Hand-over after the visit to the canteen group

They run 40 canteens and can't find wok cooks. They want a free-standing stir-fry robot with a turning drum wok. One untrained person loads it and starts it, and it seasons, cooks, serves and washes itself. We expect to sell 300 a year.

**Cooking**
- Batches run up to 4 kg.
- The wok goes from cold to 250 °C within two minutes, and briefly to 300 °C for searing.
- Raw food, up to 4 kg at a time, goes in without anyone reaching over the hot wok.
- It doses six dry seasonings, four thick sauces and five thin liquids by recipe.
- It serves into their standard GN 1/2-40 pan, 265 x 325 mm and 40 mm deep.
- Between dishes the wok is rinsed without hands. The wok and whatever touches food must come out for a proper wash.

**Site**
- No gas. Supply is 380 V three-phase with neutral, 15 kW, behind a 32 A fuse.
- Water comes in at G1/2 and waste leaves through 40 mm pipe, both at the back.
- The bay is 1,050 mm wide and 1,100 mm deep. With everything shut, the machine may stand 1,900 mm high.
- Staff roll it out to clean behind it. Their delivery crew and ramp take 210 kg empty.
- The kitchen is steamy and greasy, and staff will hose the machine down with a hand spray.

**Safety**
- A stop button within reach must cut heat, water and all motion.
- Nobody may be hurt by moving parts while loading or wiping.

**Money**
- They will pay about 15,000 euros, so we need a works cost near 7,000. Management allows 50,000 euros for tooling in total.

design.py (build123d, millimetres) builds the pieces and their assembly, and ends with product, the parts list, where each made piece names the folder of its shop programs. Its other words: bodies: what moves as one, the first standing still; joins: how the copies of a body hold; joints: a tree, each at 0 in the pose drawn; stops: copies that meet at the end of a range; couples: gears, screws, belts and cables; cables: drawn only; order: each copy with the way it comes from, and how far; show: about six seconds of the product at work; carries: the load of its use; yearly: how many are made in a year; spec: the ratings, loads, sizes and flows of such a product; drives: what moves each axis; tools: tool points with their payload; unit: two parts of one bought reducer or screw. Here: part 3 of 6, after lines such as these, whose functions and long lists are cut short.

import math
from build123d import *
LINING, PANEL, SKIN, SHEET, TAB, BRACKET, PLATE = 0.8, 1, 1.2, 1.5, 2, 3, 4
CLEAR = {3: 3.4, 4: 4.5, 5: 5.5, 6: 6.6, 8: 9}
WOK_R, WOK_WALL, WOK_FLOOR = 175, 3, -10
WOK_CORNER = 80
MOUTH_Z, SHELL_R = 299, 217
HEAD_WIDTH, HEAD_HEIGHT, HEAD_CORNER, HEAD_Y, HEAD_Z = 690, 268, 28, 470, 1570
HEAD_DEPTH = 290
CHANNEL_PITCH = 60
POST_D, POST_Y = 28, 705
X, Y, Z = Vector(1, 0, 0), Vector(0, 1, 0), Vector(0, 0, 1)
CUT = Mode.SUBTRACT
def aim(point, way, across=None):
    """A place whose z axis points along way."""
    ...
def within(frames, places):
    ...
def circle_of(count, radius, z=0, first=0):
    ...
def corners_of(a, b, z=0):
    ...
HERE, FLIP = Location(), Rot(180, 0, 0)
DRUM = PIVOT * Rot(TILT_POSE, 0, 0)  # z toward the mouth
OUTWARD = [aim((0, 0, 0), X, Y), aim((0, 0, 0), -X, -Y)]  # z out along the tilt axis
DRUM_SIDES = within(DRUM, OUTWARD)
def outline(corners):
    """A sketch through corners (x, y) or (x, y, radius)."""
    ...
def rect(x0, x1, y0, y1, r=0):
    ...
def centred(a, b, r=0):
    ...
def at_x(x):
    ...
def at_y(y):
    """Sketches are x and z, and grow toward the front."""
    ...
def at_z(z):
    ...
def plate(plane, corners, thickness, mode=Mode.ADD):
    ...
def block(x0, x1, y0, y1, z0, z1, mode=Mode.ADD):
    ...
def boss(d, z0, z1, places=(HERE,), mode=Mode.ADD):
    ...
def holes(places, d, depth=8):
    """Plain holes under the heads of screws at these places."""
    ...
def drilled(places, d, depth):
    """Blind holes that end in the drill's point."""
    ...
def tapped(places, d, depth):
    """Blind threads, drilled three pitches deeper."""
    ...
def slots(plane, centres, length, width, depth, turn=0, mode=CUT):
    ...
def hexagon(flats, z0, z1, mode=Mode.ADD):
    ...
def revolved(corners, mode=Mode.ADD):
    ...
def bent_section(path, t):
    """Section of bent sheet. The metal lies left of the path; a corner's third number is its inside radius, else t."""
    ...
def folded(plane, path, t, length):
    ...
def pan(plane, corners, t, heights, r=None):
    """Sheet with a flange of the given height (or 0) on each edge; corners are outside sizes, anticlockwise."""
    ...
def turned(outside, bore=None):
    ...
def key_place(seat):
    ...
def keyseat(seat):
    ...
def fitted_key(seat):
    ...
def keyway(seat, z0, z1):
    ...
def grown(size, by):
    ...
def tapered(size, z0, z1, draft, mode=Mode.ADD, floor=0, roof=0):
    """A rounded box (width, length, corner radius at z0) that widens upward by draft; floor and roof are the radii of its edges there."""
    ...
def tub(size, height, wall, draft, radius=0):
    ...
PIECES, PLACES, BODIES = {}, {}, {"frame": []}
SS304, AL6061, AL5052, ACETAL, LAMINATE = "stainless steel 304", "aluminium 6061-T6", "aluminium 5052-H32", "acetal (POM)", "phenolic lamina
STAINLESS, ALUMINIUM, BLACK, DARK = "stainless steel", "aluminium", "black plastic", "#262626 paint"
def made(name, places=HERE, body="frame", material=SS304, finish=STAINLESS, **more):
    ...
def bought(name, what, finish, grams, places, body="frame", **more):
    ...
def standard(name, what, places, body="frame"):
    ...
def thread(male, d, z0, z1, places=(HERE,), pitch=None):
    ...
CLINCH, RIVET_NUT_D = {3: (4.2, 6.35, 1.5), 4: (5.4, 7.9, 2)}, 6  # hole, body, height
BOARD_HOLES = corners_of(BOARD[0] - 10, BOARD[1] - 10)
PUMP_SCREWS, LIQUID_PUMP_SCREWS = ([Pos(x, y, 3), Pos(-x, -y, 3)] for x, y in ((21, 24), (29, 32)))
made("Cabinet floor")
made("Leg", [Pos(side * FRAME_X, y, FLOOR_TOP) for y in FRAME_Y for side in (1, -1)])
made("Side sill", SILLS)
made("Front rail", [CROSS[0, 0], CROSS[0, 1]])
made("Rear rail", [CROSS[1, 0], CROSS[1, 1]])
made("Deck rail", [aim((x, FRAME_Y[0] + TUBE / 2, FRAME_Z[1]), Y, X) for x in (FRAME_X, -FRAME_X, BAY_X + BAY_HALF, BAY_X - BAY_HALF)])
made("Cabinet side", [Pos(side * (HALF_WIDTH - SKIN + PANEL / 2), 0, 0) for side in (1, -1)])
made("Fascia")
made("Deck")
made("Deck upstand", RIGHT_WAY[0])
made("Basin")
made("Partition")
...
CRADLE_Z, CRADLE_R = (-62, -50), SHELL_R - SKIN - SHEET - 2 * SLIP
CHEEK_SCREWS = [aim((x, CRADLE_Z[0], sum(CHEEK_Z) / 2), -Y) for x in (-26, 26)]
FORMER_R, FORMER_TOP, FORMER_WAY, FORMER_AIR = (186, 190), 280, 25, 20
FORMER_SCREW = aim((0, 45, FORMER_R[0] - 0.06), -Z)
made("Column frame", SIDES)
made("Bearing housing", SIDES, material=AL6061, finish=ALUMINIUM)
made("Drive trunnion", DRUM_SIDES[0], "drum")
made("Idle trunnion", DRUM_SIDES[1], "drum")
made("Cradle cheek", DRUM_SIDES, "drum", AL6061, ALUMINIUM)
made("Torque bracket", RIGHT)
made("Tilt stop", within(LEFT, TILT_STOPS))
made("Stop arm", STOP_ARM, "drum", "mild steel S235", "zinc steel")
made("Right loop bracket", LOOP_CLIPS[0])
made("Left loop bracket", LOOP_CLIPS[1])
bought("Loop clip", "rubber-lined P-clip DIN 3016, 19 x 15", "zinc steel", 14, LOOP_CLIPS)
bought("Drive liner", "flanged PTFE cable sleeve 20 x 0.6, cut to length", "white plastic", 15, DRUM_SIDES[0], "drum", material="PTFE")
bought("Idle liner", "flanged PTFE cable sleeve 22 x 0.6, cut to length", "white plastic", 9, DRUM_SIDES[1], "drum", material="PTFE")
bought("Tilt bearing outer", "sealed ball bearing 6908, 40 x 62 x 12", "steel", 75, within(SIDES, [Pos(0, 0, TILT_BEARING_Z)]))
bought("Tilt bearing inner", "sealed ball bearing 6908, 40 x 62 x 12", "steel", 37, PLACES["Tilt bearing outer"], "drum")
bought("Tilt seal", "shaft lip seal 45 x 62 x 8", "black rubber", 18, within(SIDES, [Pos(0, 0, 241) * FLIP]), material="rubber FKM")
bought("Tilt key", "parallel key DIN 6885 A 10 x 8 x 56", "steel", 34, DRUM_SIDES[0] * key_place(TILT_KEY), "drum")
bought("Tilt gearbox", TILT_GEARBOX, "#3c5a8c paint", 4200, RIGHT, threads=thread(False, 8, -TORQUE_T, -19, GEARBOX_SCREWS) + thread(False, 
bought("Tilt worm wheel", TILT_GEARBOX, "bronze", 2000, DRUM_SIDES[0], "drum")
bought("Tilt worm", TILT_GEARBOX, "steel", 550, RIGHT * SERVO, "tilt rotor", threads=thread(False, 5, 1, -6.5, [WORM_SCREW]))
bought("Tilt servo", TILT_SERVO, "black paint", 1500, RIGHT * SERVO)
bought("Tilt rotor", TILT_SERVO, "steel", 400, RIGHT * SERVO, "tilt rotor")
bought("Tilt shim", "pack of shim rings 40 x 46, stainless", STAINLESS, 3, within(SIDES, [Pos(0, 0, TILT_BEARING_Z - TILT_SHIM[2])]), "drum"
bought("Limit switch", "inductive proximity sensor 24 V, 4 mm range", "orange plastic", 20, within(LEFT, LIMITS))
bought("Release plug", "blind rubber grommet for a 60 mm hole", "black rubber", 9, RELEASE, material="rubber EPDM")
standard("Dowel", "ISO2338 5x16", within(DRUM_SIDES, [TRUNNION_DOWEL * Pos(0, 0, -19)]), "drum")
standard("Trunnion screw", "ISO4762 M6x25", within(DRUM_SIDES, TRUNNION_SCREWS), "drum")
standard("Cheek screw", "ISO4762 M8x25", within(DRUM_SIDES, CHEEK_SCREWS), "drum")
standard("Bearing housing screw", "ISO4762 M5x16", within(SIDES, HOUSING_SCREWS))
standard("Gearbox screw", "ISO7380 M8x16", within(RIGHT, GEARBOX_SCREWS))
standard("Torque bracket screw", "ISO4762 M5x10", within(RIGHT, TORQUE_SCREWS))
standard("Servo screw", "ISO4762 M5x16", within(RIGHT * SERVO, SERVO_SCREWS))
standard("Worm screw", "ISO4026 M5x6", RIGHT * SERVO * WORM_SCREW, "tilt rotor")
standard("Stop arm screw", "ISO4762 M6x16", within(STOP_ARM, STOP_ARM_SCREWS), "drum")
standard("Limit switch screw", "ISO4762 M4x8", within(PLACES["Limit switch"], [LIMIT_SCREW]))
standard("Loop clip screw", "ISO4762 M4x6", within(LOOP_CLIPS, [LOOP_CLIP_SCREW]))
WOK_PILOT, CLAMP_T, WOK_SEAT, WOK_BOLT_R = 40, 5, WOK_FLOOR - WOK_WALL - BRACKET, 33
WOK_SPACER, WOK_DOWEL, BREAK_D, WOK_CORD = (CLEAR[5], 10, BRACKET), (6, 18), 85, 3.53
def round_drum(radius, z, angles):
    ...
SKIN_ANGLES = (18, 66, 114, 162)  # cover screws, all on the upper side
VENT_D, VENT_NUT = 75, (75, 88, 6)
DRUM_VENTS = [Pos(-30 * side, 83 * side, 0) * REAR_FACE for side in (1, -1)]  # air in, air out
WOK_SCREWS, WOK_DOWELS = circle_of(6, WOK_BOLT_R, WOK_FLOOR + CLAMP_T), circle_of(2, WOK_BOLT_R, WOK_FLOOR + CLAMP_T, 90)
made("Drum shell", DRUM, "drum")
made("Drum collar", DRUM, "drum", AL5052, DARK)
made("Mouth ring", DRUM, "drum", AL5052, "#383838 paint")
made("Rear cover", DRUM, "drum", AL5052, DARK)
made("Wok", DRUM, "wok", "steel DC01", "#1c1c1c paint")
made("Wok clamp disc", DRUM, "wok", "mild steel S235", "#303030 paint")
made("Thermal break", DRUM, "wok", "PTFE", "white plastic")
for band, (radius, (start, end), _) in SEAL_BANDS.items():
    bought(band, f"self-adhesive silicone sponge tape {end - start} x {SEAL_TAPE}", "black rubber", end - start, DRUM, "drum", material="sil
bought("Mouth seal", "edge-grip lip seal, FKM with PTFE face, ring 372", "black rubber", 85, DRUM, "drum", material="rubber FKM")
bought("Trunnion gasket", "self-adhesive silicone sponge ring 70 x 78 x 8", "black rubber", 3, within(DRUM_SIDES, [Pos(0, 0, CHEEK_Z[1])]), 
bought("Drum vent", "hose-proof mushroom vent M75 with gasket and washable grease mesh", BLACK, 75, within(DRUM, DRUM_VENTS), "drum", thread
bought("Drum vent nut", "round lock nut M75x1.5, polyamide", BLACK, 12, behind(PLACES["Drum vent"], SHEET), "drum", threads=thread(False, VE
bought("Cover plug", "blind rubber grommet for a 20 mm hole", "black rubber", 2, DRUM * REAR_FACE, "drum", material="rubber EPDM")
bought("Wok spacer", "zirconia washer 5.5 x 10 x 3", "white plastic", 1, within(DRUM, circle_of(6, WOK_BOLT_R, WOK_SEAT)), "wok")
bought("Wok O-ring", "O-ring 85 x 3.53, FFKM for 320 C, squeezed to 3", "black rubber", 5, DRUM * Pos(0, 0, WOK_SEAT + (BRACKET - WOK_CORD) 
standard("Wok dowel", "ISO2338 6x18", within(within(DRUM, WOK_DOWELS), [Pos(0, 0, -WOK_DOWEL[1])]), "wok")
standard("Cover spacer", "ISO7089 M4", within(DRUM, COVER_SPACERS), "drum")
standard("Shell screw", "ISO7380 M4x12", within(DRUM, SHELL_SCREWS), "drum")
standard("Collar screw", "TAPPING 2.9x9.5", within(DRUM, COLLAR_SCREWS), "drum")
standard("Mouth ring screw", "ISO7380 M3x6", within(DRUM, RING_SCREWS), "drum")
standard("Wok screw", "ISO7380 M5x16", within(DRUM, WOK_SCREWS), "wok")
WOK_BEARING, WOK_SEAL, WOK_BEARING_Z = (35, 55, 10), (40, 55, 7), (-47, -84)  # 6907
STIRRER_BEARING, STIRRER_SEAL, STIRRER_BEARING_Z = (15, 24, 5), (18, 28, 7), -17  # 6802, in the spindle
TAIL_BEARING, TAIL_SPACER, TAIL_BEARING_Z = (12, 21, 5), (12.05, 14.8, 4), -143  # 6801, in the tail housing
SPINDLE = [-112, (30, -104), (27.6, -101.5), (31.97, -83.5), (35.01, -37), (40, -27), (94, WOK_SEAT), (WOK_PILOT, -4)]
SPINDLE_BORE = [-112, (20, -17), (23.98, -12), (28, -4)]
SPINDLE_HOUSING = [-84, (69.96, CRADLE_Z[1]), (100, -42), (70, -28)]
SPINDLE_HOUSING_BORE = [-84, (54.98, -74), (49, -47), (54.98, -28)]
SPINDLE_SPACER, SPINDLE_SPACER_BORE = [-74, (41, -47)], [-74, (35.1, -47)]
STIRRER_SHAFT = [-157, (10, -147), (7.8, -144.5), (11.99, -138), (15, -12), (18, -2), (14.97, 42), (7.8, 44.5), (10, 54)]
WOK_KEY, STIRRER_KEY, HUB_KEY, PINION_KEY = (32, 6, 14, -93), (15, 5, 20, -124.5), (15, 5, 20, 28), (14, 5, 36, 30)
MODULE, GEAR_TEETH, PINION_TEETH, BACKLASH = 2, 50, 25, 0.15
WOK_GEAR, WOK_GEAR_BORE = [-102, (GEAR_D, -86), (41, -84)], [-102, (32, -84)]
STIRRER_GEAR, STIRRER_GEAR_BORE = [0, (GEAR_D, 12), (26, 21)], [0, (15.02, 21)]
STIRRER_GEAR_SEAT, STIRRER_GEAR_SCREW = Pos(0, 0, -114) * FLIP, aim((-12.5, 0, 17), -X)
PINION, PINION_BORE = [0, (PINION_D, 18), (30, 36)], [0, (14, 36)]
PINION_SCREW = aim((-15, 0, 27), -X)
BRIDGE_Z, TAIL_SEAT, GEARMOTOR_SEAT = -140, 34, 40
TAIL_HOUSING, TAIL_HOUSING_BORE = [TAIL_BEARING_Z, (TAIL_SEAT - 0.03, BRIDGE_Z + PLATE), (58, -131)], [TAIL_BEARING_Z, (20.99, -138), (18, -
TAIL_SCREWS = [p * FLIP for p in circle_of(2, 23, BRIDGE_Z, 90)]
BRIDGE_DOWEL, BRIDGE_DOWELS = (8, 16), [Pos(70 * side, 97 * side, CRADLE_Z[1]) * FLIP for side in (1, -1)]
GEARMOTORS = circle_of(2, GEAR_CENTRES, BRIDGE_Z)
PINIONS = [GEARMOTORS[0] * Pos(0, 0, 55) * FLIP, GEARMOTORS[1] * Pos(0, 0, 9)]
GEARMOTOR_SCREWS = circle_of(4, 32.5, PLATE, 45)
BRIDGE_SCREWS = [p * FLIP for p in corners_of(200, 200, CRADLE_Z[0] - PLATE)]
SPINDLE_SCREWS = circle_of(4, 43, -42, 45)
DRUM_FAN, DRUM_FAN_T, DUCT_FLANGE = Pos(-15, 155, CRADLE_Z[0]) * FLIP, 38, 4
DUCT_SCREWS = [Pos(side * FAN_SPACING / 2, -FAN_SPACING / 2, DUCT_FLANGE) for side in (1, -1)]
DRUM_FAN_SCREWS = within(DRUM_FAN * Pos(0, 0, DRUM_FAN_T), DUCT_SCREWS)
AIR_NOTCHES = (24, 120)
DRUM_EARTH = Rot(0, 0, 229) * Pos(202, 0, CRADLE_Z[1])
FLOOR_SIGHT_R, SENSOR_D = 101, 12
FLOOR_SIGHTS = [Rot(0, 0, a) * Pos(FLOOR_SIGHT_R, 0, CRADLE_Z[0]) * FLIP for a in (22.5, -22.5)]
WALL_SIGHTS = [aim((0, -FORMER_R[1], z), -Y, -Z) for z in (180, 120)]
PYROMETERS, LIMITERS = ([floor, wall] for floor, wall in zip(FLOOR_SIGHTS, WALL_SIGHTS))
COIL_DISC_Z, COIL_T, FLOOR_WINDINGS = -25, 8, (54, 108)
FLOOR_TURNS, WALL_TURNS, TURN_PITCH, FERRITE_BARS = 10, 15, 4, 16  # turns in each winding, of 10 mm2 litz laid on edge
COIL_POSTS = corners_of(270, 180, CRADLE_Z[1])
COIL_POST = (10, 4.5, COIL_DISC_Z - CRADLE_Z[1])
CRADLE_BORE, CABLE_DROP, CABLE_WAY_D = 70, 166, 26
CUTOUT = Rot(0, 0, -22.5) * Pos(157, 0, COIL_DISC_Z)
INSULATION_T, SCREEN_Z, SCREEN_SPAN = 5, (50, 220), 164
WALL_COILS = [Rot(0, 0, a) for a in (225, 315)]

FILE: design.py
def gear_teeth(teeth, z0, z1):
    """Cuts 20 degree involute gaps; a tooth stands on +x."""
    pitch_r, pressure = MODULE * teeth / 2, math.radians(20)
    base_r, root_r, tip_r = pitch_r * math.cos(pressure), pitch_r - 1.25 * MODULE, pitch_r + MODULE + 0.2

    def flank(r, side):
        roll = math.acos(min(base_r / r, 1))
        half = (math.pi * MODULE / 2 + BACKLASH) / (2 * pitch_r) - (math.tan(pressure) - pressure) + (math.tan(roll) - roll)
        return (r * math.cos(half), side * r * math.sin(half))

    start = max(base_r, root_r + 0.2)
    with BuildSketch() as gap:
        with BuildLine():
            for side in (1, -1):
                Line(flank(root_r, side), flank(start, side))
                ThreePointArc(flank(start, side), flank(pitch_r, side), flank(tip_r, side))
            Line(flank(root_r, 1), flank(root_r, -1))
            Line(flank(tip_r, 1), flank(tip_r, -1))
        make_face()
    extrude([place * gap.face() for place in circle_of(teeth, 0, z0, 180 / teeth)], z1 - z0, dir=Z, mode=CUT)


def make_wok_gear():
    with BuildPart() as part:
        turned(WOK_GEAR, WOK_GEAR_BORE)
        gear_teeth(GEAR_TEETH, WOK_GEAR[0], WOK_GEAR[1][1])
        keyway(WOK_KEY, WOK_GEAR[0], WOK_GEAR[2][1])
    return part.part


def make_stirrer_gear():
    with BuildPart() as part:
        turned(STIRRER_GEAR, STIRRER_GEAR_BORE)
        gear_teeth(GEAR_TEETH, STIRRER_GEAR[0], STIRRER_GEAR[1][1])
        keyway(STIRRER_KEY, STIRRER_GEAR[0], STIRRER_GEAR[2][1])
        holes([STIRRER_GEAR_SCREW], 4, 10)
    return part.part


def make_pinion():
    with BuildPart() as part:
        turned(PINION, PINION_BORE)
        gear_teeth(PINION_TEETH, PINION[0], PINION[1][1])
        keyway(PINION_KEY, PINION[0], PINION[2][1])
        holes([PINION_SCREW], 5, 10)
    return part.part


def make_cradle_plate():
    with BuildPart() as part:
        boss(2 * CRADLE_R, *CRADLE_Z)
        boss(CRADLE_BORE, *CRADLE_Z, mode=CUT)
        holes([DRUM_FAN], 68, 14)
        for start in AIR_NOTCHES:
            revolve(Rot(0, 0, start) * (Plane.XZ * outline(rect(FORMER_R[1] + 1, CRADLE_R + 1, *CRADLE_Z))), Axis.Z, 36, mode=CUT)
        boss(CABLE_WAY_D, *CRADLE_Z, [Pos(CABLE_DROP, 0, 0)], CUT)
        holes(within(OUTWARD, CHEEK_SCREWS), CLEAR[8], 14)
        holes(BRIDGE_SCREWS, 6, 20)
        boss(BRIDGE_DOWEL[0], 0, BRIDGE_DOWEL[1], BRIDGE_DOWELS, CUT)
        holes(SPINDLE_SCREWS, 5, 22)
        holes(COIL_POSTS + DRUM_FAN_SCREWS + [DRUM_EARTH], 4, 60)
        holes(FLOOR_SIGHTS, SENSOR_D, 14)
        tapped(round_drum(CRADLE_R, sum(CRADLE_Z) / 2, SKIN_ANGLES), 4, 11)
    return part.part


def make_spindle():
    with BuildPart() as part:
        turned(SPINDLE, SPINDLE_BORE)
        keyseat(WOK_KEY)
        tapped(within(WOK_SCREWS, [Pos(0, 0, WOK_SEAT - WOK_FLOOR - CLAMP_T)]), 5, 6)
        drilled(within(WOK_DOWELS, [Pos(0, 0, WOK_SEAT - WOK_FLOOR - CLAMP_T)]), WOK_DOWEL[0], 7.5)
    return part.part


def make_spindle_housing():
    with BuildPart() as part:
        turned(SPINDLE_HOUSING, SPINDLE_HOUSING_BORE)
        holes(SPINDLE_SCREWS, CLEAR[5])
    return part.part


def make_spindle_nut():
    with BuildPart() as part:
        turned([0, (45, 9)])
        boss(30, 0, 9, mode=CUT)
        with Locations(*circle_of(4, 22.5, 4.5)):
            Box(4, 5, 9, mode=CUT)
    return part.part


def make_spindle_spacer():
    """Between the inner rings, so that the nut does not load the balls."""
    with BuildPart() as part:
        turned(SPINDLE_SPACER, SPINDLE_SPACER_BORE)
    return part.part


def make_stirrer_shaft():
    with BuildPart() as part:
        turned(STIRRER_SHAFT)
        keyseat(STIRRER_KEY)
        keyseat(HUB_KEY)
    return part.part


def make_motor_bridge():
    """Its three seats and two dowel holes are finished in one set-up after bending."""
    foot = CRADLE_Z[0] - PLATE
    with BuildPart() as part:
        folded(at_x(-118), [(-114, foot), (-72, foot), (-72, BRIDGE_Z), (72, BRIDGE_Z), (72, foot), (114, foot)], PLATE, 236)
        boss(GEARMOTOR_SEAT, 0, PLATE, GEARMOTORS, CUT)
        boss(TAIL_SEAT, BRIDGE_Z, BRIDGE_Z + PLATE, mode=CUT)
        holes(within(GEARMOTORS, GEARMOTOR_SCREWS) + BRIDGE_SCREWS, CLEAR[6])
        holes(TAIL_SCREWS, CLEAR[4])
        boss(BRIDGE_DOWEL[0] + 0.02, 0, BRIDGE_DOWEL[1], BRIDGE_DOWELS, CUT)
    return part.part


def make_tail_housing():
    """Its shoulder carries the stirrer when the mouth points down."""
    with BuildPart() as part:
        turned(TAIL_HOUSING, TAIL_HOUSING_BORE)
        holes(TAIL_SCREWS, 4, 10)
    return part.part

def make_air_duct():
    """From the fan's face to the nut of the inlet vent."""
    mouth = (DRUM_FAN * Pos(0, 0, DRUM_FAN_T)).inverse() * DRUM_VENTS[0] * Pos(0, 0, -SHEET - VENT_NUT[2] - 0.5)
    with BuildPart() as part:
        plate(Plane.XY, centred(80, 80, 5), DUCT_FLANGE)
        for wall, mode in ((TAB, Mode.ADD), (0, CUT)):
            for plane, d in ((Plane.XY, 72), (at_z(16), 72), (Plane(mouth).offset(-4), VENT_D + 2), (Plane(mouth), VENT_D + 2)):
                with BuildSketch(plane):
                    Circle(d / 2 + wall)
            loft(ruled=True, mode=mode)
        holes(DUCT_SCREWS, CLEAR[4])
    return part.part


def make_drum_gearmotor():
    motor = aim((-30, 0, -30), Y, X)
    with BuildPart() as part:
        plate(at_z(-58), rect(-57, 40, -40, 40, 10), 58)
        boss(GEARMOTOR_SEAT - 0.03, 0, 3)
        plate(Plane(motor).offset(40), centred(56, 56, 6), 8)
        boss(56, 48, 140, [motor])
        boss(14.1, -40, 3, mode=CUT)
        holes(GEARMOTOR_SCREWS, 6, 16)
    return part.part


def make_drum_gearmotor_shaft():
    with BuildPart() as part:
        turned([-39.9, (14, 52)])
        fitted_key(PINION_KEY)
    return part.part


def make_coil_former():
    with BuildPart() as part:
        revolved(rect(*FORMER_R, CRADLE_Z[1], FORMER_TOP))
        boss(FORMER_WAY, FORMER_R[0] - 2, FORMER_R[1] + 1, OUTWARD + round_drum(0, -8, [205, 335]), CUT)
        holes(round_drum(FORMER_R[1], (CRADLE_Z[1] + COIL_DISC_Z) / 2, range(200, 350, 10)), FORMER_AIR)
        holes(WALL_SIGHTS, SENSOR_D)
        holes(within(OUTWARD, [FORMER_SCREW]), CLEAR[4])
    return part.part


def make_coil_disc():
    with BuildPart() as part:
        boss(2 * FORMER_R[0] - 1, 0, PLATE)
        boss(98, 0, PLATE, mode=CUT)
        boss(CABLE_WAY_D, 0, PLATE, circle_of(2, CABLE_DROP), CUT)  # packed with silicone round the cables
        holes(FLOOR_SIGHTS, SENSOR_D, 70)
        boss(CLEAR[4], 0, 60, COIL_POSTS, CUT)
    return part.part


def make_floor_insulation():
    """A dish round the wok's corner; the cables lie outside it."""
    floor = COIL_DISC_Z + PLATE
    with BuildPart() as part:
        revolved(bent_section([(49, floor), (FORMER_R[0], floor, WOK_CORNER + 2 * WOK_WALL), (FORMER_R[0], WOK_CORNER)], INSULATION_T))
        holes(FLOOR_SIGHTS, SENSOR_D, 60)
    return part.part


def make_wall_insulation():
    with BuildPart() as part:
        revolved(rect(FORMER_R[0] - INSULATION_T, FORMER_R[0], WOK_CORNER, FORMER_TOP))
        holes(WALL_SIGHTS, SENSOR_D + 1, 12)
    return part.part


def make_coil_screen():
    """Turns back the field that passes the ferrite, which would heat the stainless shell."""
    with BuildPart() as part:
        revolve(Rot(0, 0, 270 - SCREEN_SPAN / 2) * (Plane.XZ * outline(rect(SHELL_R - SKIN - SHEET, SHELL_R - SKIN, *SCREEN_Z))), Axis.Z, SCREEN_SPAN)
    return part.part


def make_air_baffle():
    with BuildPart() as part:
        block(100, SHELL_R, -5, 5, CHEEK_TOP, 215)
        revolved(rect(FORMER_R[1], SHELL_R - SKIN, 0, 300), Mode.INTERSECT)
    return part.part


def make_coil_post():
    with BuildPart() as part:
        boss(COIL_POST[0], 0, COIL_POST[2])
        boss(COIL_POST[1], 0, COIL_POST[2], mode=CUT)
    return part.part


def make_floor_coil():
    """Two flat windings of litz wire in series; the sensors look through the gap between them."""
    with BuildPart() as part:
        for first in FLOOR_WINDINGS:
            last = first + FLOOR_TURNS * TURN_PITCH
            turns = [c for r in range(first, last, TURN_PITCH) for c in ((r, 1 - COIL_T), (r + 1, -COIL_T), (r + TURN_PITCH - 1, -COIL_T))]
            revolved([(first, 0), *turns, (last, 1 - COIL_T), (last, 0)])
        block(-CABLE_DROP - 15, -80, -15, 15, -5, 0)
    return part.part


def make_wall_coil():
    """A saddle winding, with a groove between each two turns."""
    face, middle = at_x(100), [(0, 150)]
    with BuildPart() as turns:
        for k in range(WALL_TURNS):
            slots(face, middle, 236 - 2 * TURN_PITCH * k, 156 - 2 * TURN_PITCH * k, 120, mode=Mode.ADD)
            slots(face, middle, 237 - 2 * TURN_PITCH * (k + 1), 157 - 2 * TURN_PITCH * (k + 1), 120)
        revolved(rect(FORMER_R[1] + 1, FORMER_R[1] + COIL_T, 0, 300), Mode.INTERSECT)
    with BuildPart() as part:
        slots(face, middle, 238, 158, 120, mode=Mode.ADD)
        slots(face, middle, 117, 37, 120)
        revolved(rect(FORMER_R[1], FORMER_R[1] + 5, 0, 300), Mode.INTERSECT)
        add(turns.part)
    return part.part


def make_ferrite_bar():
    with BuildPart() as part:
        block(-50, 50, -7.5, 7.5, -5, 0)
    return part.part


def make_ferrite_tile():
    with BuildPart() as part:
        block(100, 220, -10, 10, 80, 220)
        revolved(rect(FORMER_R[1] + COIL_T, FORMER_R[1] + COIL_T + 5, 0, 300), Mode.INTERSECT)
    return part.part


def make_pyrometer():
    with BuildPart() as part:
        boss(SENSOR_D, -9, 0)
        hexagon(17, 0, 5)
        boss(16, 5, 18)
    return part.part


def make_thermal_cutout():
    with BuildPart() as part:
        boss(14, -8, 0)
        block(-5, 5, -2, 2, -12, -8)
    return part.part


DRUM_GEARMOTOR = "brushless worm gear motor 48 V 200 W, 25:1, 11 N m, Hall sensors"
HOT_BEARING = "shielded stainless ball bearing 6802, 15 x 24 x 5, C4 play, grease for 250 C"
HOT_WOK_BEARING = "ball bearing 6907, 35 x 55 x 10, FKM seals, C4 play, rings and grease for 200 C"
PINION_BODIES = ["spin pinion", "stirrer pinion"]
made("Cradle plate", DRUM, "drum", AL6061, ALUMINIUM)
made("Spindle housing", DRUM, "drum", "steel C45", "blackened steel")  # grows with heat as its bearings do
made("Spindle", DRUM, "wok")
made("Spindle spacer", DRUM, "wok", AL6061, ALUMINIUM)
made("Stirrer shaft", DRUM, "stirrer", threads=thread(True, 10, 54, 44.5) + thread(True, 10, -157, -147))
made("Wok gear", DRUM, "wok", "steel C45", "blackened steel")
made("Stirrer gear", DRUM * STIRRER_GEAR_SEAT, "stirrer", "steel C45", "blackened steel")
made("Pinion", within(DRUM, PINIONS), PINION_BODIES, "alloy steel 42CrMo4", "blackened steel")
made("Motor bridge", DRUM, "drum", AL5052, ALUMINIUM)
made("Tail housing", DRUM, "drum", "steel C45", "blackened steel")
made("Air duct", DRUM * DRUM_FAN * Pos(0, 0, DRUM_FAN_T), "drum", "PA12", "white plastic")
made("Coil screen", DRUM, "drum", AL5052, ALUMINIUM)
made("Coil former", DRUM, "drum", LAMINATE, "#8a5a2b plastic")
made("Coil disc", DRUM * Pos(0, 0, COIL_DISC_Z), "drum", LAMINATE, "#8a5a2b plastic")
bought("Coil post", "ceramic spacer 10 x 4.5 x 25", "white plastic", 4, within(DRUM, COIL_POSTS), "drum")
bought("Wok bearing outer", HOT_WOK_BEARING, "steel", 50, [DRUM * Pos(0, 0, z) for z in WOK_BEARING_Z], "drum")
bought("Wok bearing inner", HOT_WOK_BEARING, "steel", 25, PLACES["Wok bearing outer"], "wok")
bought("Stirrer bearing outer", HOT_BEARING, STAINLESS, 4.5, DRUM * Pos(0, 0, STIRRER_BEARING_Z), "wok")
bought("Stirrer bearing inner", HOT_BEARING, STAINLESS, 2.8, PLACES["Stirrer bearing outer"], "stirrer")
standard("Tail bearing outer", "BEARING 6801", DRUM * Pos(0, 0, TAIL_BEARING_Z), "drum")
standard("Tail bearing inner", "BEARING 6801", PLACES["Tail bearing outer"], "stirrer")
bought("Tail spacer", "spacer ring 12 x 15 x 4", "steel", 2, DRUM * Pos(0, 0, TAIL_BEARING_Z - TAIL_SPACER[2]), "stirrer")
bought("Wok seal", "shaft lip seal 40 x 55 x 7", "black rubber", 14, DRUM * Pos(0, 0, -35.5), "drum", material="rubber FKM")
bought("Stirrer seal", "PTFE lip seal in a stainless case 18 x 28 x 7, for 260 C", STAINLESS, 8, DRUM * Pos(0, 0, -11.5), "wok", material="PTFE")
bought("Spindle nut", "lock nut KMK6 with locking screw, M30x1.5", "steel", 60, DRUM * Pos(0, 0, WOK_GEAR[0]) * FLIP, "wok", threads=thread(False, 30, 0, 9, pitch=1.5))
standard("Stirrer nut", "ISO4032 M10", DRUM * Pos(0, 0, TAIL_BEARING_Z - TAIL_SPACER[2]) * FLIP, "stirrer")
bought("Wok key", "parallel key DIN 6885 A 6 x 6 x 14", "steel", 4, DRUM * key_place(WOK_KEY), "wok")
bought("Stirrer key", "parallel key DIN 6885 A 5 x 5 x 20", "steel", 4, DRUM * key_place(STIRRER_KEY), "stirrer")
bought("Hub key", "parallel key DIN 6885 A 5 x 5 x 20, stainless", STAINLESS, 4, DRUM * key_place(HUB_KEY), "stirrer")
bought("Drum gearmotor", DRUM_GEARMOTOR, "dark grey paint", 2100, within(DRUM, GEARMOTORS), "drum", threads=thread(False, 6, -PLATE, -16, GEARMOTOR_SCREWS))
bought("Drum gearmotor shaft", DRUM_GEARMOTOR, "steel", 120, PLACES["Drum gearmotor"], PINION_BODIES)
bought("Floor coil", f"potted flat litz-wire induction coil 296 mm, {len(FLOOR_WINDINGS) * FLOOR_TURNS} turns, 7 kW, with thermistor", "copper", 1300, DRUM * Pos(0, 0, COIL_DISC_Z), "drum")
bought("Wall coil", f"potted saddle litz-wire induction coil 238 x 158, {WALL_TURNS} turns, 4 kW, with thermistor", "copper", 750, within(DRUM, WALL_COILS), "drum")
bought("Ferrite bar", "ferrite bar 100 x 15 x 5", BLACK, 36, within(DRUM, circle_of(FERRITE_BARS, FLOOR_SIGHT_R, COIL_DISC_Z - COIL_T, 180 / FERRITE_BARS)), "drum")
bought("Ferrite tile", "ferrite arc tile 140 x 20 x 5", BLACK, 67, within(PLACES["Wall coil"], [Rot(0, 0, 9 * (k - 3.5)) for k in range(8)]), "drum")
bought("Wall insulation", "silicone-faced glass-fibre insulation sleeve 5 mm", "white plastic", 205, DRUM, "drum")
bought("Floor insulation", "silicone-faced glass-fibre insulation dish 5 mm", "white plastic", 150, DRUM, "drum")
bought("Air baffle", "self-adhesive silicone sponge strip 28 x 10, 160 long", "black rubber", 20, within(DRUM, circle_of(2, 0)), "drum", material="silicone")
bought("Pyrometer", "infrared temperature sensor M12 in a PEEK case, 24 V, 0 to 400 C", BLACK, 20, within(DRUM, PYROMETERS), "drum", threads=thread(True, SENSOR_D, 0, -9, pitch=1))
bought("Heat limiter", "infrared limit switch M12 in a PEEK case, 24 V, opens at 320 C", BLACK, 20, within(DRUM, LIMITERS), "drum", threads=thread(True, SENSOR_D, 0, -9, pitch=1))
bought("Thermal cutout", "bimetal thermal cut-out 140 C, 24 V 2 A", BLACK, 6, DRUM * CUTOUT, "drum")
bought("Plate grommet", "silicone grommet for a 26 mm hole in 12 mm plate", "black rubber", 4, DRUM * Pos(CABLE_DROP, 0, CRADLE_Z[1]), "drum", material="silicone")
bought("Drum fan", "high-pressure fan 80 x 38, 24 V 18 W, 400 Pa, IP68", BLACK, 190, DRUM * DRUM_FAN, "drum")
bought("Drum earth lug", "earth ring terminal M4, 6 mm2, tinned", "zinc steel", 3, DRUM * DRUM_EARTH, "drum")
standard("Drum earth screw", "ISO4762 M4x10", DRUM * DRUM_EARTH * Pos(0, 0, 1), "drum")
standard("Spindle housing screw", "ISO4762 M5x20", within(DRUM, SPINDLE_SCREWS), "drum")
standard("Gearmotor screw", "ISO7380 M6x12", within(PLACES["Drum gearmotor"], GEARMOTOR_SCREWS), "drum")
standard("Bridge screw", "ISO4762 M6x16", within(DRUM, BRIDGE_SCREWS), "drum")
standard("Bridge dowel", "ISO2338 8x16", within(DRUM, BRIDGE_DOWELS), "drum")
standard("Tail housing screw", "ISO7380 M4x10", within(DRUM, TAIL_SCREWS), "drum")
standard("Pinion screw", "ISO4026 M5x8", within(PLACES["Pinion"], [PINION_SCREW]), PINION_BODIES)
standard("Stirrer gear screw", "ISO4026 M4x5", DRUM * STIRRER_GEAR_SEAT * STIRRER_GEAR_SCREW, "stirrer")
standard("Former screw", "ISO7380 M4x12", within(DRUM_SIDES, [FORMER_SCREW]), "drum")
standard("Coil disc screw", "ISO7380 M4x40", within(PLACES["Coil post"], [Pos(0, 0, COIL_POST[2] + PLATE)]), "drum")
standard("Drum fan screw", "ISO4762 M4x50", within(DRUM, DRUM_FAN_SCREWS), "drum")

# ---------------------------------------------------------------- stirrer
STIRRER_HUB, STIRRER_HUB_BORE, STIRRER_CAP = [-2, (38, 44)], [-2, (15, 44)], [44, (42, 66)]
CAP_THREAD, CAP_FLATS = 13, (36, 10)  # spanner flats under the cap's head
HOOP_D, HOOP_Z, HOOP_START, HOOP_R, HOOP_BEND, HOOP_TOP, HOOP_X = 8, 6, 7, 166, 70, 110, (-11, 11)
HOOP_GAP = HOOP_X[1] - HOOP_X[0]
HOOP_SLEEVE, HOOP_SLEEVE_BORE, HOOP_SLEEVE_Y = [0, (16, 16)], HOOP_D + 0.1, 76
HOOP_TIE = (HOOP_X[0] + HOOP_SLEEVE[1][0] / 2, HOOP_X[1] - HOOP_D / 2)  # from the sleeve to the other leg, so that both legs work as a frame
SCRAPER_T, SCRAPER_DEPTH, SCRAPER_GAP, SCRAPER_TOP, BLADE_T = 12, 18, 14, 232, 5  # as high as the wall coils reach
SCRAPER_R, SCRAPER_Z = WOK_R - SCRAPER_GAP - SCRAPER_DEPTH, WOK_FLOOR + SCRAPER_GAP + SCRAPER_DEPTH  # the arm's inner edges
SCRAPER = Rot(0, 0, -33) * Pos(0, SCRAPER_T / 2, 0)  # it turns anticlockwise, so that drag tightens the cap
# The blade floats on three bushes on the arm's leading face, and three leaves press it on the floor and the wall with 15 N each
BLADE_BUSH, BLADE_BUSH_BORE, BLADE_SLOT, BLADE_PROUD = [0, (6, BLADE_T + 0.3), (15, BLADE_T + 2)], 4.1, (15, 10), 3
BLADE_START, BLADE_WALL_SLOT = 53, (24, 10)  # the hot blade grows toward the hub and up the wall
BLADE_PINS = [(66, SCRAPER_Z - 12), (SCRAPER_R + 12, 112), (SCRAPER_R + 12, 200)]
BLADE_BUSHES = [aim((r, 0, z), Y) for r, z in BLADE_PINS]
SCRAPER_SCREWS = within(BLADE_BUSHES, [Pos(0, 0, BLADE_BUSH[-1][1])])
LEAF, LEAF_FREE = [(-9, 0), (11, 0, 3.5), (22, 9, 3.5), (48, BLADE_PROUD)], 8  # degrees of further bend when free
LEAVES = [aim((36, 0, SCRAPER_Z), Z, X)] + [aim((SCRAPER_R, 0, z), -X, Z) for z in (82, 183)]
SPRING_SCREWS = [Pos(x, -SCRAPER_T / 2, LINING) for x in (-4, 4)]
TINE, TINE_SIZE = aim((SCRAPER_R, -SCRAPER_T / 2, 164), -X), (6, 45)


def make_stirrer_hub():
    with BuildPart() as part:
        turned(STIRRER_HUB, STIRRER_HUB_BORE)
        keyway(HUB_KEY, STIRRER_HUB[0], STIRRER_HUB[1][1])
        drilled([aim((x, 19, HOOP_Z), Y) for x in HOOP_X], HOOP_D + 0.1, 19 - HOOP_START)
    return part.part


def make_stirrer_cap():
    with BuildPart() as part:
        turned(STIRRER_CAP)
        tapped([Pos(0, 0, STIRRER_CAP[0]) * FLIP], 10, CAP_THREAD)
        for side in (1, -1):
            block(-20, 20, side * CAP_FLATS[0] / 2, side * 25, STIRRER_CAP[0], STIRRER_CAP[0] + CAP_FLATS[1], CUT)
    return part.part


def make_stirrer_hoop():
    left, right = HOOP_X
    with BuildPart() as part:
        with BuildLine():
            FilletPolyline((left, HOOP_START, HOOP_Z), (left, HOOP_R, HOOP_Z), (left, HOOP_R, HOOP_TOP), radius=HOOP_BEND)
            ThreePointArc((left, HOOP_R, HOOP_TOP), (left + HOOP_GAP / 2, HOOP_R, HOOP_TOP + HOOP_GAP / 2), (right, HOOP_R, HOOP_TOP))
            FilletPolyline((right, HOOP_R, HOOP_TOP), (right, HOOP_R, HOOP_Z), (right, HOOP_START, HOOP_Z), radius=HOOP_BEND)
        with BuildSketch(Plane((left, HOOP_START, HOOP_Z), z_dir=Y)):
            Circle(HOOP_D / 2)
        sweep()
    return part.part


def make_hoop_sleeve():
    with BuildPart() as part:
        turned(HOOP_SLEEVE)
        boss(HOOP_SLEEVE_BORE, HOOP_SLEEVE[0], HOOP_SLEEVE[1][1], mode=CUT)
    return part.part


def make_hoop_tie():
    with BuildPart() as part:
        boss(HOOP_D, *HOOP_TIE)
    return part.part


def make_scraper_arm():
    hub, top = STIRRER_HUB[1][0] / 2, SCRAPER_TOP - 22
    edge, foot, corner = SCRAPER_R + SCRAPER_DEPTH, SCRAPER_Z - SCRAPER_DEPTH, WOK_CORNER - SCRAPER_GAP
    with BuildPart() as part:
        plate(at_y(0), [(hub, foot), (edge, foot, corner), (edge, top, 4), (SCRAPER_R, top, 4), (SCRAPER_R, SCRAPER_Z, corner - SCRAPER_DEPTH), (hub, SCRAPER_Z)], SCRAPER_T)
        holes(BLADE_BUSHES, 4, SCRAPER_T)
        tapped(within(LEAVES, within(SPRING_SCREWS, [Pos(0, 0, -LINING)])), 3, 6.5)
    return part.part


def make_scraper_tine():
    with BuildPart() as part:
        boss(TINE_SIZE[0], 0, TINE_SIZE[1])
    return part.part


def make_scraper_blade():
    edge = math.sqrt(WOK_R**2 - (SCRAPER_T / 2 + BLADE_T) ** 2)
    back, top = SCRAPER_R - BLADE_PROUD, SCRAPER_Z + BLADE_PROUD
    with BuildPart() as part:
        plate(at_y(BLADE_T), [(BLADE_START, WOK_FLOOR, 3), (edge, WOK_FLOOR, WOK_CORNER + 0.3), (edge, SCRAPER_TOP + 4, 3), (back, SCRAPER_TOP + 4, 3), (back, top, 45), (BLADE_START, top, 3)], BLADE_T)
        slots(at_y(BLADE_T), BLADE_PINS[:1], *BLADE_SLOT, BLADE_T)
        slots(at_y(BLADE_T), BLADE_PINS[1:], *BLADE_WALL_SLOT, BLADE_T, 90)
    return part.part


def make_blade_bush():
    with BuildPart() as part:
        turned(BLADE_BUSH)
        boss(BLADE_BUSH_BORE, BLADE_BUSH[0], BLADE_BUSH[-1][1], mode=CUT)
    return part.part


def make_blade_spring():
    """Its root lies on the arm's edge; its wider tongue reaches over the blade's back."""
    with BuildPart() as part:
        folded(at_y(BLADE_T), LEAF, LINING, SCRAPER_T + BLADE_T - 0.5)
        plate(at_y(BLADE_T), [(-10, -1), (26, -1), (29, 12), (-10, 12)], BLADE_T + 0.5, CUT)
        holes(SPRING_SCREWS, CLEAR[3])
    return part.part


made("Stirrer hub", DRUM, "stirrer")
made("Stirrer cap", DRUM, "stirrer", threads=thread(False, 10, STIRRER_CAP[0], STIRRER_CAP[0] + CAP_THREAD))
made("Stirrer hoop", DRUM, "stirrer")
made("Hoop sleeve", DRUM * aim((HOOP_X[0], HOOP_SLEEVE_Y, HOOP_Z), Y), "stirrer")
made("Hoop tie", DRUM * aim((0, HOOP_SLEEVE_Y + HOOP_SLEEVE[1][1] / 2, HOOP_Z), X), "stirrer")
made("Scraper arm", DRUM * SCRAPER, "stirrer")
made("Scraper blade", DRUM * SCRAPER, "stirrer", "PTFE", BLACK)
made("Scraper tine", DRUM * SCRAPER * TINE, "stirrer")
made("Blade bush", within(DRUM * SCRAPER, BLADE_BUSHES), "stirrer")
made("Blade spring", within(DRUM * SCRAPER, LEAVES), "stirrer", "stainless spring steel 301")
standard("Scraper screw", "ISO7380 M4x16", within(DRUM * SCRAPER, SCRAPER_SCREWS), "stirrer")
standard("Blade spring screw", "ISO7380 M3x6", within(PLACES["Blade spring"], SPRING_SCREWS), "stirrer")

# ---------------------------------------------------------------- seasoning head, from the middle of its front
HEAD_SIZE, TRIM, WINDOW = (HEAD_WIDTH, HEAD_HEIGHT, HEAD_CORNER), (667, 246, 18), (613, 178, 6)
LID_T, PANE, PANE_T, TRIM_WIDTH = 12, grown(WINDOW, 4), 3, 3.4
PANE_REBATE = grown(PANE, 1.5)  # the pane swells in the wok's steam
LID_NOTCH, LID_NOTCHES = (34, 10), [(-HEAD_WIDTH / 2 - 3.5, z) for z in (58, -47)]  # shallow grips in the window's left edge
HEAD_FRONT, HEAD_UNDER = LID_T + 0.5, -HEAD_HEIGHT / 2
HEAD_FLOOR, HEAD_INSIDE = HEAD_UNDER + SKIN, grown(HEAD_SIZE, -SKIN)

SHELF_Z, BULKHEAD_Y, PUMP_Y, OUTLET_Y, SAUCE_OUTLET_Y = -104, 200, 56, 48, 161
CHANNELS = [CHANNEL_PITCH * (k - 4.5) for k in range(10)]
POWDER_X, SAUCE_X = CHANNELS[:3] + CHANNELS[7:], CHANNELS[3:7]
BOX_WALL, CARTRIDGE_CROWN, SAUCE_CROWN, KNOB_Y, KNOB_HEIGHT = 2, 13, 34, -68, 11
CARTRIDGE, CARTRIDGE_HEIGHT, CARTRIDGE_DRAFT = (48, 164, 6), 166, 1
SAUCE_BOX, SAUCE_HEIGHT, SAUCE_DRAFT = (44, 116, 8), 94, 2.5
CARTRIDGES, SAUCE_BOXES = [Pos(x, 108, SHELF_Z) for x in POWDER_X], [Pos(x, 93, SHELF_Z) for x in SAUCE_X]
CARTRIDGE_FRONT = Pos(0, -CARTRIDGE[1] / 2, 0) * Rot(90 + CARTRIDGE_DRAFT, 0, 0)
FEED_BLOCK, FEED_BORE = (25, 68), 16
AUGER_Z = BOX_WALL + FEED_BLOCK[0] / 2
SPOUT = Pos(0, OUTLET_Y - CARTRIDGES[0].position.Y, 0) * FLIP
FEED_SCREW = aim((0, -CARTRIDGE[1] / 2 - 0.14, 8), -Y)
AUGERS = [aim((x, BULKHEAD_Y + SHEET, SHELF_Z + AUGER_Z), -Y, X) for x in POWDER_X]  # z forward from each motor's face
AUGER_HUB, AUGER_SOCKET, AUGER_HEX, AUGER_FUNNEL = [3, (20, 10.3), (15.6, 14.2), (13, 16.5), (15.6, 18.5), (11, 33)], (6, 9), 6.3, (10, 1)
AUGER_RING = Pos(0, 0, 14.35)  # an O-ring inside the wall keeps the auger in its cartridge; a pull takes it out for washing
AUGER_WIRE, AUGER_R, AUGER_LEAD, AUGER_TURNS, AUGER_START = 2, 6.5, 12, 11, 20
DOSING_SCREWS = [Pos(x, 0, SHEET) for x in (-14, 14)]
SAUCE_PUMPS, SAUCE_TUBE_Y = [aim((x, PUMP_Y, 60), -Y, X) for x in SAUCE_X], 22
ELBOW_Z, SAUCE_LID_DRAFT = 10, 1.5
OUTLET = rect(-20, 20, OUTLET_Y - 19, OUTLET_Y + 19, 6)
SAUCE_OUTLETS = [Pos(20 * (k - 1.5), SAUCE_OUTLET_Y, 0) for k in range(4)]  # 35 and more inside the wok's lip at SEASON_TILT
SEASON_TILT = 2
POSTS = [Pos(side * POST_X, POST_Y - HEAD_Y, HEAD_UNDER) for side in (1, -1)]
POST_PAD_T, GUSSET_X = 5, 295
POST_LENGTH, POST_SCREWS = 320, [p * FLIP for p in corners_of(46, 46, -PLATE)]
HEAD_TABS = [tab_place((x, HEAD_DEPTH, side * HEAD_FLOOR), Z * side, Y) for x in (-200, 200) for side in (1, -1)]
HEAD_BOARD = aim((0, BULKHEAD_Y + SHEET, 20), Y, -X)
LID_HINGE, KNUCKLE = Pos(0, LID_T + 0.25, HEAD_HEIGHT / 2), 4
LID_SCREWS, LEAF_SCREWS = ([Pos(x, y, 1) for x in (-270, -90, 90, 270)] for y in (-5.5, 9))
MAGNET_D, MAGNET_HEIGHT, MAGNET_STUD, MAGNET_X, STRIKE_WIDTH = 20, 6, 7, 325, 24
LID_MAGNETS = [aim((side * MAGNET_X, LID_T, -80), Y, X * side) for side in (1, -1)]  # hold the window shut against its hinge's spring-back
CUP_POCKET, POCKET_X, CUP_GROOVE = (34, 34, 6), 40, 6.2
SHUTTLE_TRAVEL, CUP_HALF, SHUTTLE_Z, LEAD_Y, GUIDE_Y, SHUTTLE_LEAD = POWDER_X[-1] - POCKET_X, 62, -119, 82, 108, 12
SHUTTLE_END, SHUTTLE_ROD, LINER_Z = SHUTTLE_TRAVEL + CUP_HALF + 2, 6, HEAD_FLOOR + SHEET
CUP_Y, CUP_Z = (26, 116), (LINER_Z + PANEL + 0.1, LINER_Z + PANEL + 23.1)
HOME_SENSOR = aim((-SHUTTLE_END, OUTLET_Y, SHUTTLE_Z), X, Y)
WINDOW_SENSOR, WINDOW_SENSOR_GAP, WINDOW_SENSOR_TAIL = aim((0, PUMP_Y, 106), -Y, X), 1, 17  # looks at the back of the window's top rail
PURGE_FAN, PURGE_SPACING = aim((-200, BULKHEAD_Y + SHEET, 98), Y, X), 50  # keeps dry air flowing out through the outlet
PURGE_SCREWS = within(PURGE_FAN, [p * FLIP for p in corners_of(PURGE_SPACING, PURGE_SPACING, -SHEET)])
SHUTTLE_MOTOR = aim((SHUTTLE_END + SHEET, LEAD_Y, SHUTTLE_Z), X, Y)
SHUTTLE_MOTOR_SCREWS = [Pos(x, 0, BRACKET) for x in (-17, 17)]
SHUTTLE_NUT_SCREW = Pos(10 - CUP_HALF, LEAD_Y, SHUTTLE_Z + 11)
# The rod's and the motor's clearance holes let the cup be set 0.1 above the liner.
GUIDE_SCREWS = [aim((side * (SHUTTLE_END + SHEET), GUIDE_Y, SHUTTLE_Z), X * side) for side in (1, -1)]
BULKHEAD_WAYS = [aim((x, BULKHEAD_Y, 100), -Y) for x in SAUCE_X] + [aim((side * (SHUTTLE_END + 16), BULKHEAD_Y, SHUTTLE_Z), -Y) for side in (1, -1)]
SHELF_WAYS, HEAD_WAY_D = within(SAUCE_OUTLETS, [Pos(0, 0, SHELF_Z)]), 14
SLIDE_SCREWS = [aim((x, 127, HEAD_UNDER), -Z) for x in (-180, 180)]


def make_post():
    with BuildPart() as part:
        boss(POST_D, 0, POST_LENGTH)
        boss(POST_D - 2 * TAB, 0, POST_LENGTH, mode=CUT)
    return part.part


def make_post_flange():
    with BuildPart() as part:
        plate(at_z(-PLATE), centred(62, 62, 8), PLATE)
        holes([HERE], 22)
        holes(POST_SCREWS, CLEAR[5])
    return part.part


def make_post_pad():
    with BuildPart() as part:
        plate(at_z(SKIN), centred(62, 62, 2), POST_PAD_T)
        boss(22, 0, 8, mode=CUT)
        holes(POST_SCREWS, 5, 12)
    return part.part


def make_head_gusset():
    """Leads the overhanging head's moment from the bulkhead and the roof into a post's pad"""
    front, foot = BULKHEAD_Y + SHEET, HEAD_FLOOR + POST_PAD_T
    with BuildPart() as part:
        pan(at_x(-SHEET / 2), [(front, foot), (front + 64, foot), (front + 42, -HEAD_FLOOR), (front, -HEAD_FLOOR)], SHEET, [0, 0, 16, 0])
    return part.part


def make_box_guide():
    with BuildPart() as part:
        plate(at_z(SHELF_Z), [(-3, 36), (3, 36), (5.5, 56), (5.5, 186), (-5.5, 186), (-5.5, 56)], BRACKET)
    return part.part


def make_box_stop():
    """With the window shut it keeps the cartridges on their motors' shafts"""
    with BuildPart() as part:
        plate(at_x(-300), rect(LID_T, LID_T + 12, SHELF_Z - 6, SHELF_Z + 4, 1), 600)
    return part.part


def make_head_shell():
    x, z, r = HEAD_WIDTH / 2, HEAD_HEIGHT / 2, HEAD_CORNER - SKIN
    with BuildPart() as part:
        folded(at_y(HEAD_DEPTH), [(0.1, -z), (x, -z, r), (x, z, r), (-x, z, r), (-x, -z, r), (-0.1, -z)], SKIN, HEAD_DEPTH - HEAD_FRONT)
        plate(at_z(-z), OUTLET, SKIN, CUT)
        boss(8, -z, HEAD_FLOOR, SAUCE_OUTLETS, CUT)
        slots(at_z(-z), [(side * 220, HEAD_FRONT) for side in (1, -1)], 80, 24, SKIN)  # finger room behind the window's edge
        boss(22, 0, SKIN, POSTS, CUT)
        holes(within(POSTS, POST_SCREWS), CLEAR[5])
        holes(SLIDE_SCREWS, CLEAR[3])
        holes(within(LID_HINGE, LEAF_SCREWS), 2.3)
    return part.part


def make_outlet_lip():
    with BuildPart() as part:
        plate(at_z(HEAD_UNDER - BRACKET), rect(-133, 133, HEAD_FRONT + 2, SAUCE_OUTLET_Y + 14, 12), BRACKET)
        plate(at_z(HEAD_UNDER - BRACKET), OUTLET, BRACKET, CUT)
        plate(at_z(HEAD_UNDER - BRACKET), rect(-120, 120, OUTLET_Y + 32, SAUCE_OUTLET_Y - 16, 6), BRACKET, CUT)
        for side in (1, -1):
            plate(Plane((side * 77, OUTLET_Y, HEAD_UNDER - BRACKET)), centred(86, 38, 6), BRACKET, CUT)
        boss(6.4, HEAD_UNDER - BRACKET, HEAD_UNDER, SAUCE_OUTLETS, CUT)
    return part.part


def make_head_bulkhead():
    with BuildPart() as part:
        plate(at_y(BULKHEAD_Y + SHEET), centred(*grown(HEAD_INSIDE, -0.1)), SHEET)
        boss(12, -1, 3, AUGERS, CUT)
        holes(within(AUGERS, DOSING_SCREWS), CLEAR[3])
        holes(within(HEAD_BOARD, BOARD_HOLES), CLINCH[3][0])
        holes(BULKHEAD_WAYS, HEAD_WAY_D)
        holes([PURGE_FAN], 55)
        holes(PURGE_SCREWS, CLEAR[4])
    return part.part


def make_head_shelf():
    """Its upturned fingers keep the boxes apart."""
    half, under, front = HEAD_INSIDE[0] / 2 - 0.1, SHELF_Z - SHEET, 27
    with BuildPart() as part:
        plate(at_z(under), rect(-half, half, front + 3 * SHEET, BULKHEAD_Y), SHEET)
        for k in range(-5, 6):
            half_finger = 5 if abs(k) < 2 else 4
            folded(at_x(CHANNEL_PITCH * k - half_finger), [(front, SHELF_Z + 52), (front, under), (front + 10, under)], SHEET, 2 * half_finger)
        holes([Pos(x, OUTLET_Y, SHELF_Z) for x in POWDER_X], 18)
        holes(SHELF_WAYS, HEAD_WAY_D)
    return part.part


def make_pump_bracket():
    with BuildPart() as part:
        folded(at_x(-120), [(PUMP_Y + 25, -HEAD_FLOOR), (PUMP_Y, -HEAD_FLOOR), (PUMP_Y, 29)], SHEET, 240)
        holes(SAUCE_PUMPS, 29)
        holes(within(SAUCE_PUMPS, [Pos(0, -22, 0)]), 8)
        holes([WINDOW_SENSOR], 8.3)
        holes(within(SAUCE_PUMPS, PUMP_SCREWS), CLINCH[3][0])
    return part.part


def make_head_back():
    with BuildPart() as part:
        plate(at_y(HEAD_DEPTH + SKIN), centred(*HEAD_SIZE), SKIN)
        holes(within(HEAD_TABS, [Pos(0, 0, SKIN)]), CLEAR[4])
        slots(at_y(HEAD_DEPTH + SKIN), [(x, 12 * k) for x in (-220, 220) for k in range(5)], 90, 4, SKIN)
    return part.part


def make_window_frame():
    with BuildPart() as part:
        plate(at_z(-LID_T), centred(*HEAD_SIZE), LID_T)
        chamfer(part.edges().group_by(Axis.Z)[-1], 2)
        extrude(outline(centred(*grown(TRIM, 0.3))) - outline(centred(*grown(TRIM, -TRIM_WIDTH - 0.3))), SHEET, dir=-Z, mode=CUT)
        plate(at_z(-PANE_T), centred(*PANE_REBATE), PANE_T, CUT)
        plate(at_z(-LID_T), centred(*WINDOW), LID_T, CUT)
        slots(at_z(-LID_T), LID_NOTCHES, *LID_NOTCH, LID_T, 90)
        tapped(within(FRONT.inverse() * LID_HINGE * Pos(0, 0, -1), LID_SCREWS), 3, 6.5)
        tapped(within(FRONT.inverse(), LID_MAGNETS), 3, MAGNET_STUD + 1)
    return part.part


def make_window_pane():
    with BuildPart() as part:
        plate(at_z(-PANE_T), centred(*PANE), PANE_T)
    return part.part


def make_window_trim():
    with BuildPart() as part:
        plate(at_z(-SHEET), centred(*TRIM), SHEET)
        plate(at_z(-SHEET), centred(*grown(TRIM, -TRIM_WIDTH)), SHEET, CUT)
    return part.part


def make_window_magnet():
    with BuildPart() as part:
        boss(MAGNET_D, 0, MAGNET_HEIGHT)
        boss(3, -MAGNET_STUD, 0)
    return part.part


def make_window_strike():
    """An angle of magnetic stainless on the head's side wall."""
    half, wall = STRIKE_WIDTH / 2, HEAD_INSIDE[0] / 2 - MAGNET_X
    with BuildPart() as part:
        folded(at_y(half), [(-half, 0), (wall, 0), (wall, 16)], TAB, STRIKE_WIDTH)
    return part.part


def hinge_leaf(side, width, screws):
    pin = aim((0, 0, KNUCKLE / 2), X)
    with BuildPart() as part:
        block(-300, 300, side * 2.3, side * width, 0, 1)
        for x in range(-300 if side > 0 else -270, 300, 60):
            block(x + 0.2, x + 29.8, 0, side * 3, 0.1, 1)
            boss(KNUCKLE - 0.1, x + 0.2, x + 29.8, [pin])
        boss(2 if side > 0 else 2.05, -300, 300, [pin], Mode.ADD if side > 0 else CUT)
        holes(screws, CLEAR[3])
    return part.part


def make_hinge_fixed_leaf():
    return hinge_leaf(1, 16, LEAF_SCREWS)


def make_hinge_moving_leaf():
    return hinge_leaf(-1, 10, LID_SCREWS)


def make_cartridge(holed=True):
    front = -CARTRIDGE[1] / 2
    lean = CARTRIDGE_HEIGHT * math.tan(math.radians(CARTRIDGE_DRAFT))
    with BuildPart() as part:
        tub(CARTRIDGE, CARTRIDGE_HEIGHT, BOX_WALL, CARTRIDGE_DRAFT)
        for x in (-14, 14):  # grip ribs
            loft([at_z(z) * outline([(x - 2, y + 0.5), (x - 0.5, y - 1.5), (x + 0.5, y - 1.5), (x + 2, y + 0.5)]) for z, y in ((0, front), (CARTRIDGE_HEIGHT, front - lean))], ruled=True)
        if holed:
            holes([SPOUT], 14, 4)
            holes([FEED_SCREW], 3.2, 4)
            holes([aim((0, -front, AUGER_Z), Y)], FEED_BORE, 4)
    return part.part


def rim_of(size, height, draft):
    return grown(size, height * math.tan(math.radians(draft)))


def box_lid(rim, crown, slope):
    """A skirt round the box's rim, a step that lies on it, and a hollow crown."""
    tapered(grown(rim, 2.4), -8, BOX_WALL, -1.5)
    tapered(grown(rim, 0.4), BOX_WALL, crown, -slope, roof=2.5)
    tapered(grown(rim, 0.4), -8, 0, -1.5, CUT)
    tapered(grown(rim, -1.4), 0, crown - BOX_WALL, -slope, CUT, roof=1)


def make_cartridge_lid():
    width, length, corner = rim_of(CARTRIDGE, CARTRIDGE_HEIGHT, CARTRIDGE_DRAFT)
    with BuildPart() as part:
        box_lid((width, length + 3, corner), CARTRIDGE_CROWN, 20)
        with Locations((0, KNOB_Y, CARTRIDGE_CROWN + KNOB_HEIGHT / 2)):
            Cone(7, 6.5, KNOB_HEIGHT)
            with Locations((0, 0, -BOX_WALL)):
                Cone(5.1, 4.6, KNOB_HEIGHT, mode=CUT)
    return part.part


def make_label_frame():
    with BuildPart() as part:
        plate(Plane.XY, centred(22, 40, 2), SKIN)
        plate(Plane.XY, centred(13, 28, 3), SKIN, CUT)
    return part.part


def make_feed_block():
    """Roofs 42 of the auger before the outlet: a slope of 21 degrees, on which no powder runs by itself."""
    side, length = FEED_BLOCK
    front = BOX_WALL - CARTRIDGE[1] / 2
    with BuildPart() as part:
        block(-side / 2, side / 2, front, front + length, BOX_WALL, BOX_WALL + side)
        drilled([aim((0, front + length, AUGER_Z), Y)], FEED_BORE, length - 13)
        holes([SPOUT], 12, AUGER_Z)
        drilled([FEED_SCREW], 2.3, 10.5)
    return part.part


def make_auger_hub():
    with BuildPart() as part:
        turned(AUGER_HUB)
        drilled([Pos(0, 0, AUGER_HUB[0]) * FLIP], AUGER_SOCKET[0], AUGER_SOCKET[1] + 3)
        drilled([Pos(0, 0, AUGER_HUB[0]) * FLIP], *AUGER_FUNNEL)
        hexagon(AUGER_HEX, AUGER_HUB[0], AUGER_HUB[0] + AUGER_SOCKET[1], CUT)
    return part.part


def make_auger_core():
    """Fills the coil, which then moves 1.1 ml a turn."""
    with BuildPart() as part:
        boss(AUGER_HUB[-1][0], AUGER_HUB[-1][1], AUGER_START + AUGER_TURNS * AUGER_LEAD)
    return part.part


def make_auger():
    with BuildPart() as part:
        with BuildLine() as path:
            for k in range(AUGER_TURNS):
                Helix(AUGER_LEAD, AUGER_LEAD, AUGER_R, center=(0, 0, AUGER_START + k * AUGER_LEAD))
        with BuildSketch(Plane((AUGER_R, 0, AUGER_START), z_dir=(0, 2 * math.pi * AUGER_R, AUGER_LEAD))):
            Circle(AUGER_WIRE / 2)
        sweep(path=path.wire(), is_frenet=True)
    return part.part


def make_dosing_motor():
    with BuildPart() as part:
        boss(36, -30, 0)
        boss(31, -62, -30)
        boss(6.1, -24, 0, mode=CUT)
        holes(DOSING_SCREWS, 3)
    return part.part


def make_dosing_shaft():
    """Its point finds the hub's funnel; the motors rock 30 degrees each way while the window is open, so that the hexagon drops in."""
    tip = AUGER_HUB[0] + AUGER_SOCKET[1]
    with BuildPart() as part:
        hexagon(AUGER_SOCKET[0], 2, tip)
        revolved([(1.5, tip), (4, tip - 3.5), (4, tip)], CUT)
        boss(6, -23.9, 2)
    return part.part


def make_sauce_box():
    with BuildPart() as part:
        tub(SAUCE_BOX, SAUCE_HEIGHT, BOX_WALL, SAUCE_DRAFT, 4)
    return part.part


SAUCE_RIM = rim_of(SAUCE_BOX, SAUCE_HEIGHT, SAUCE_DRAFT)
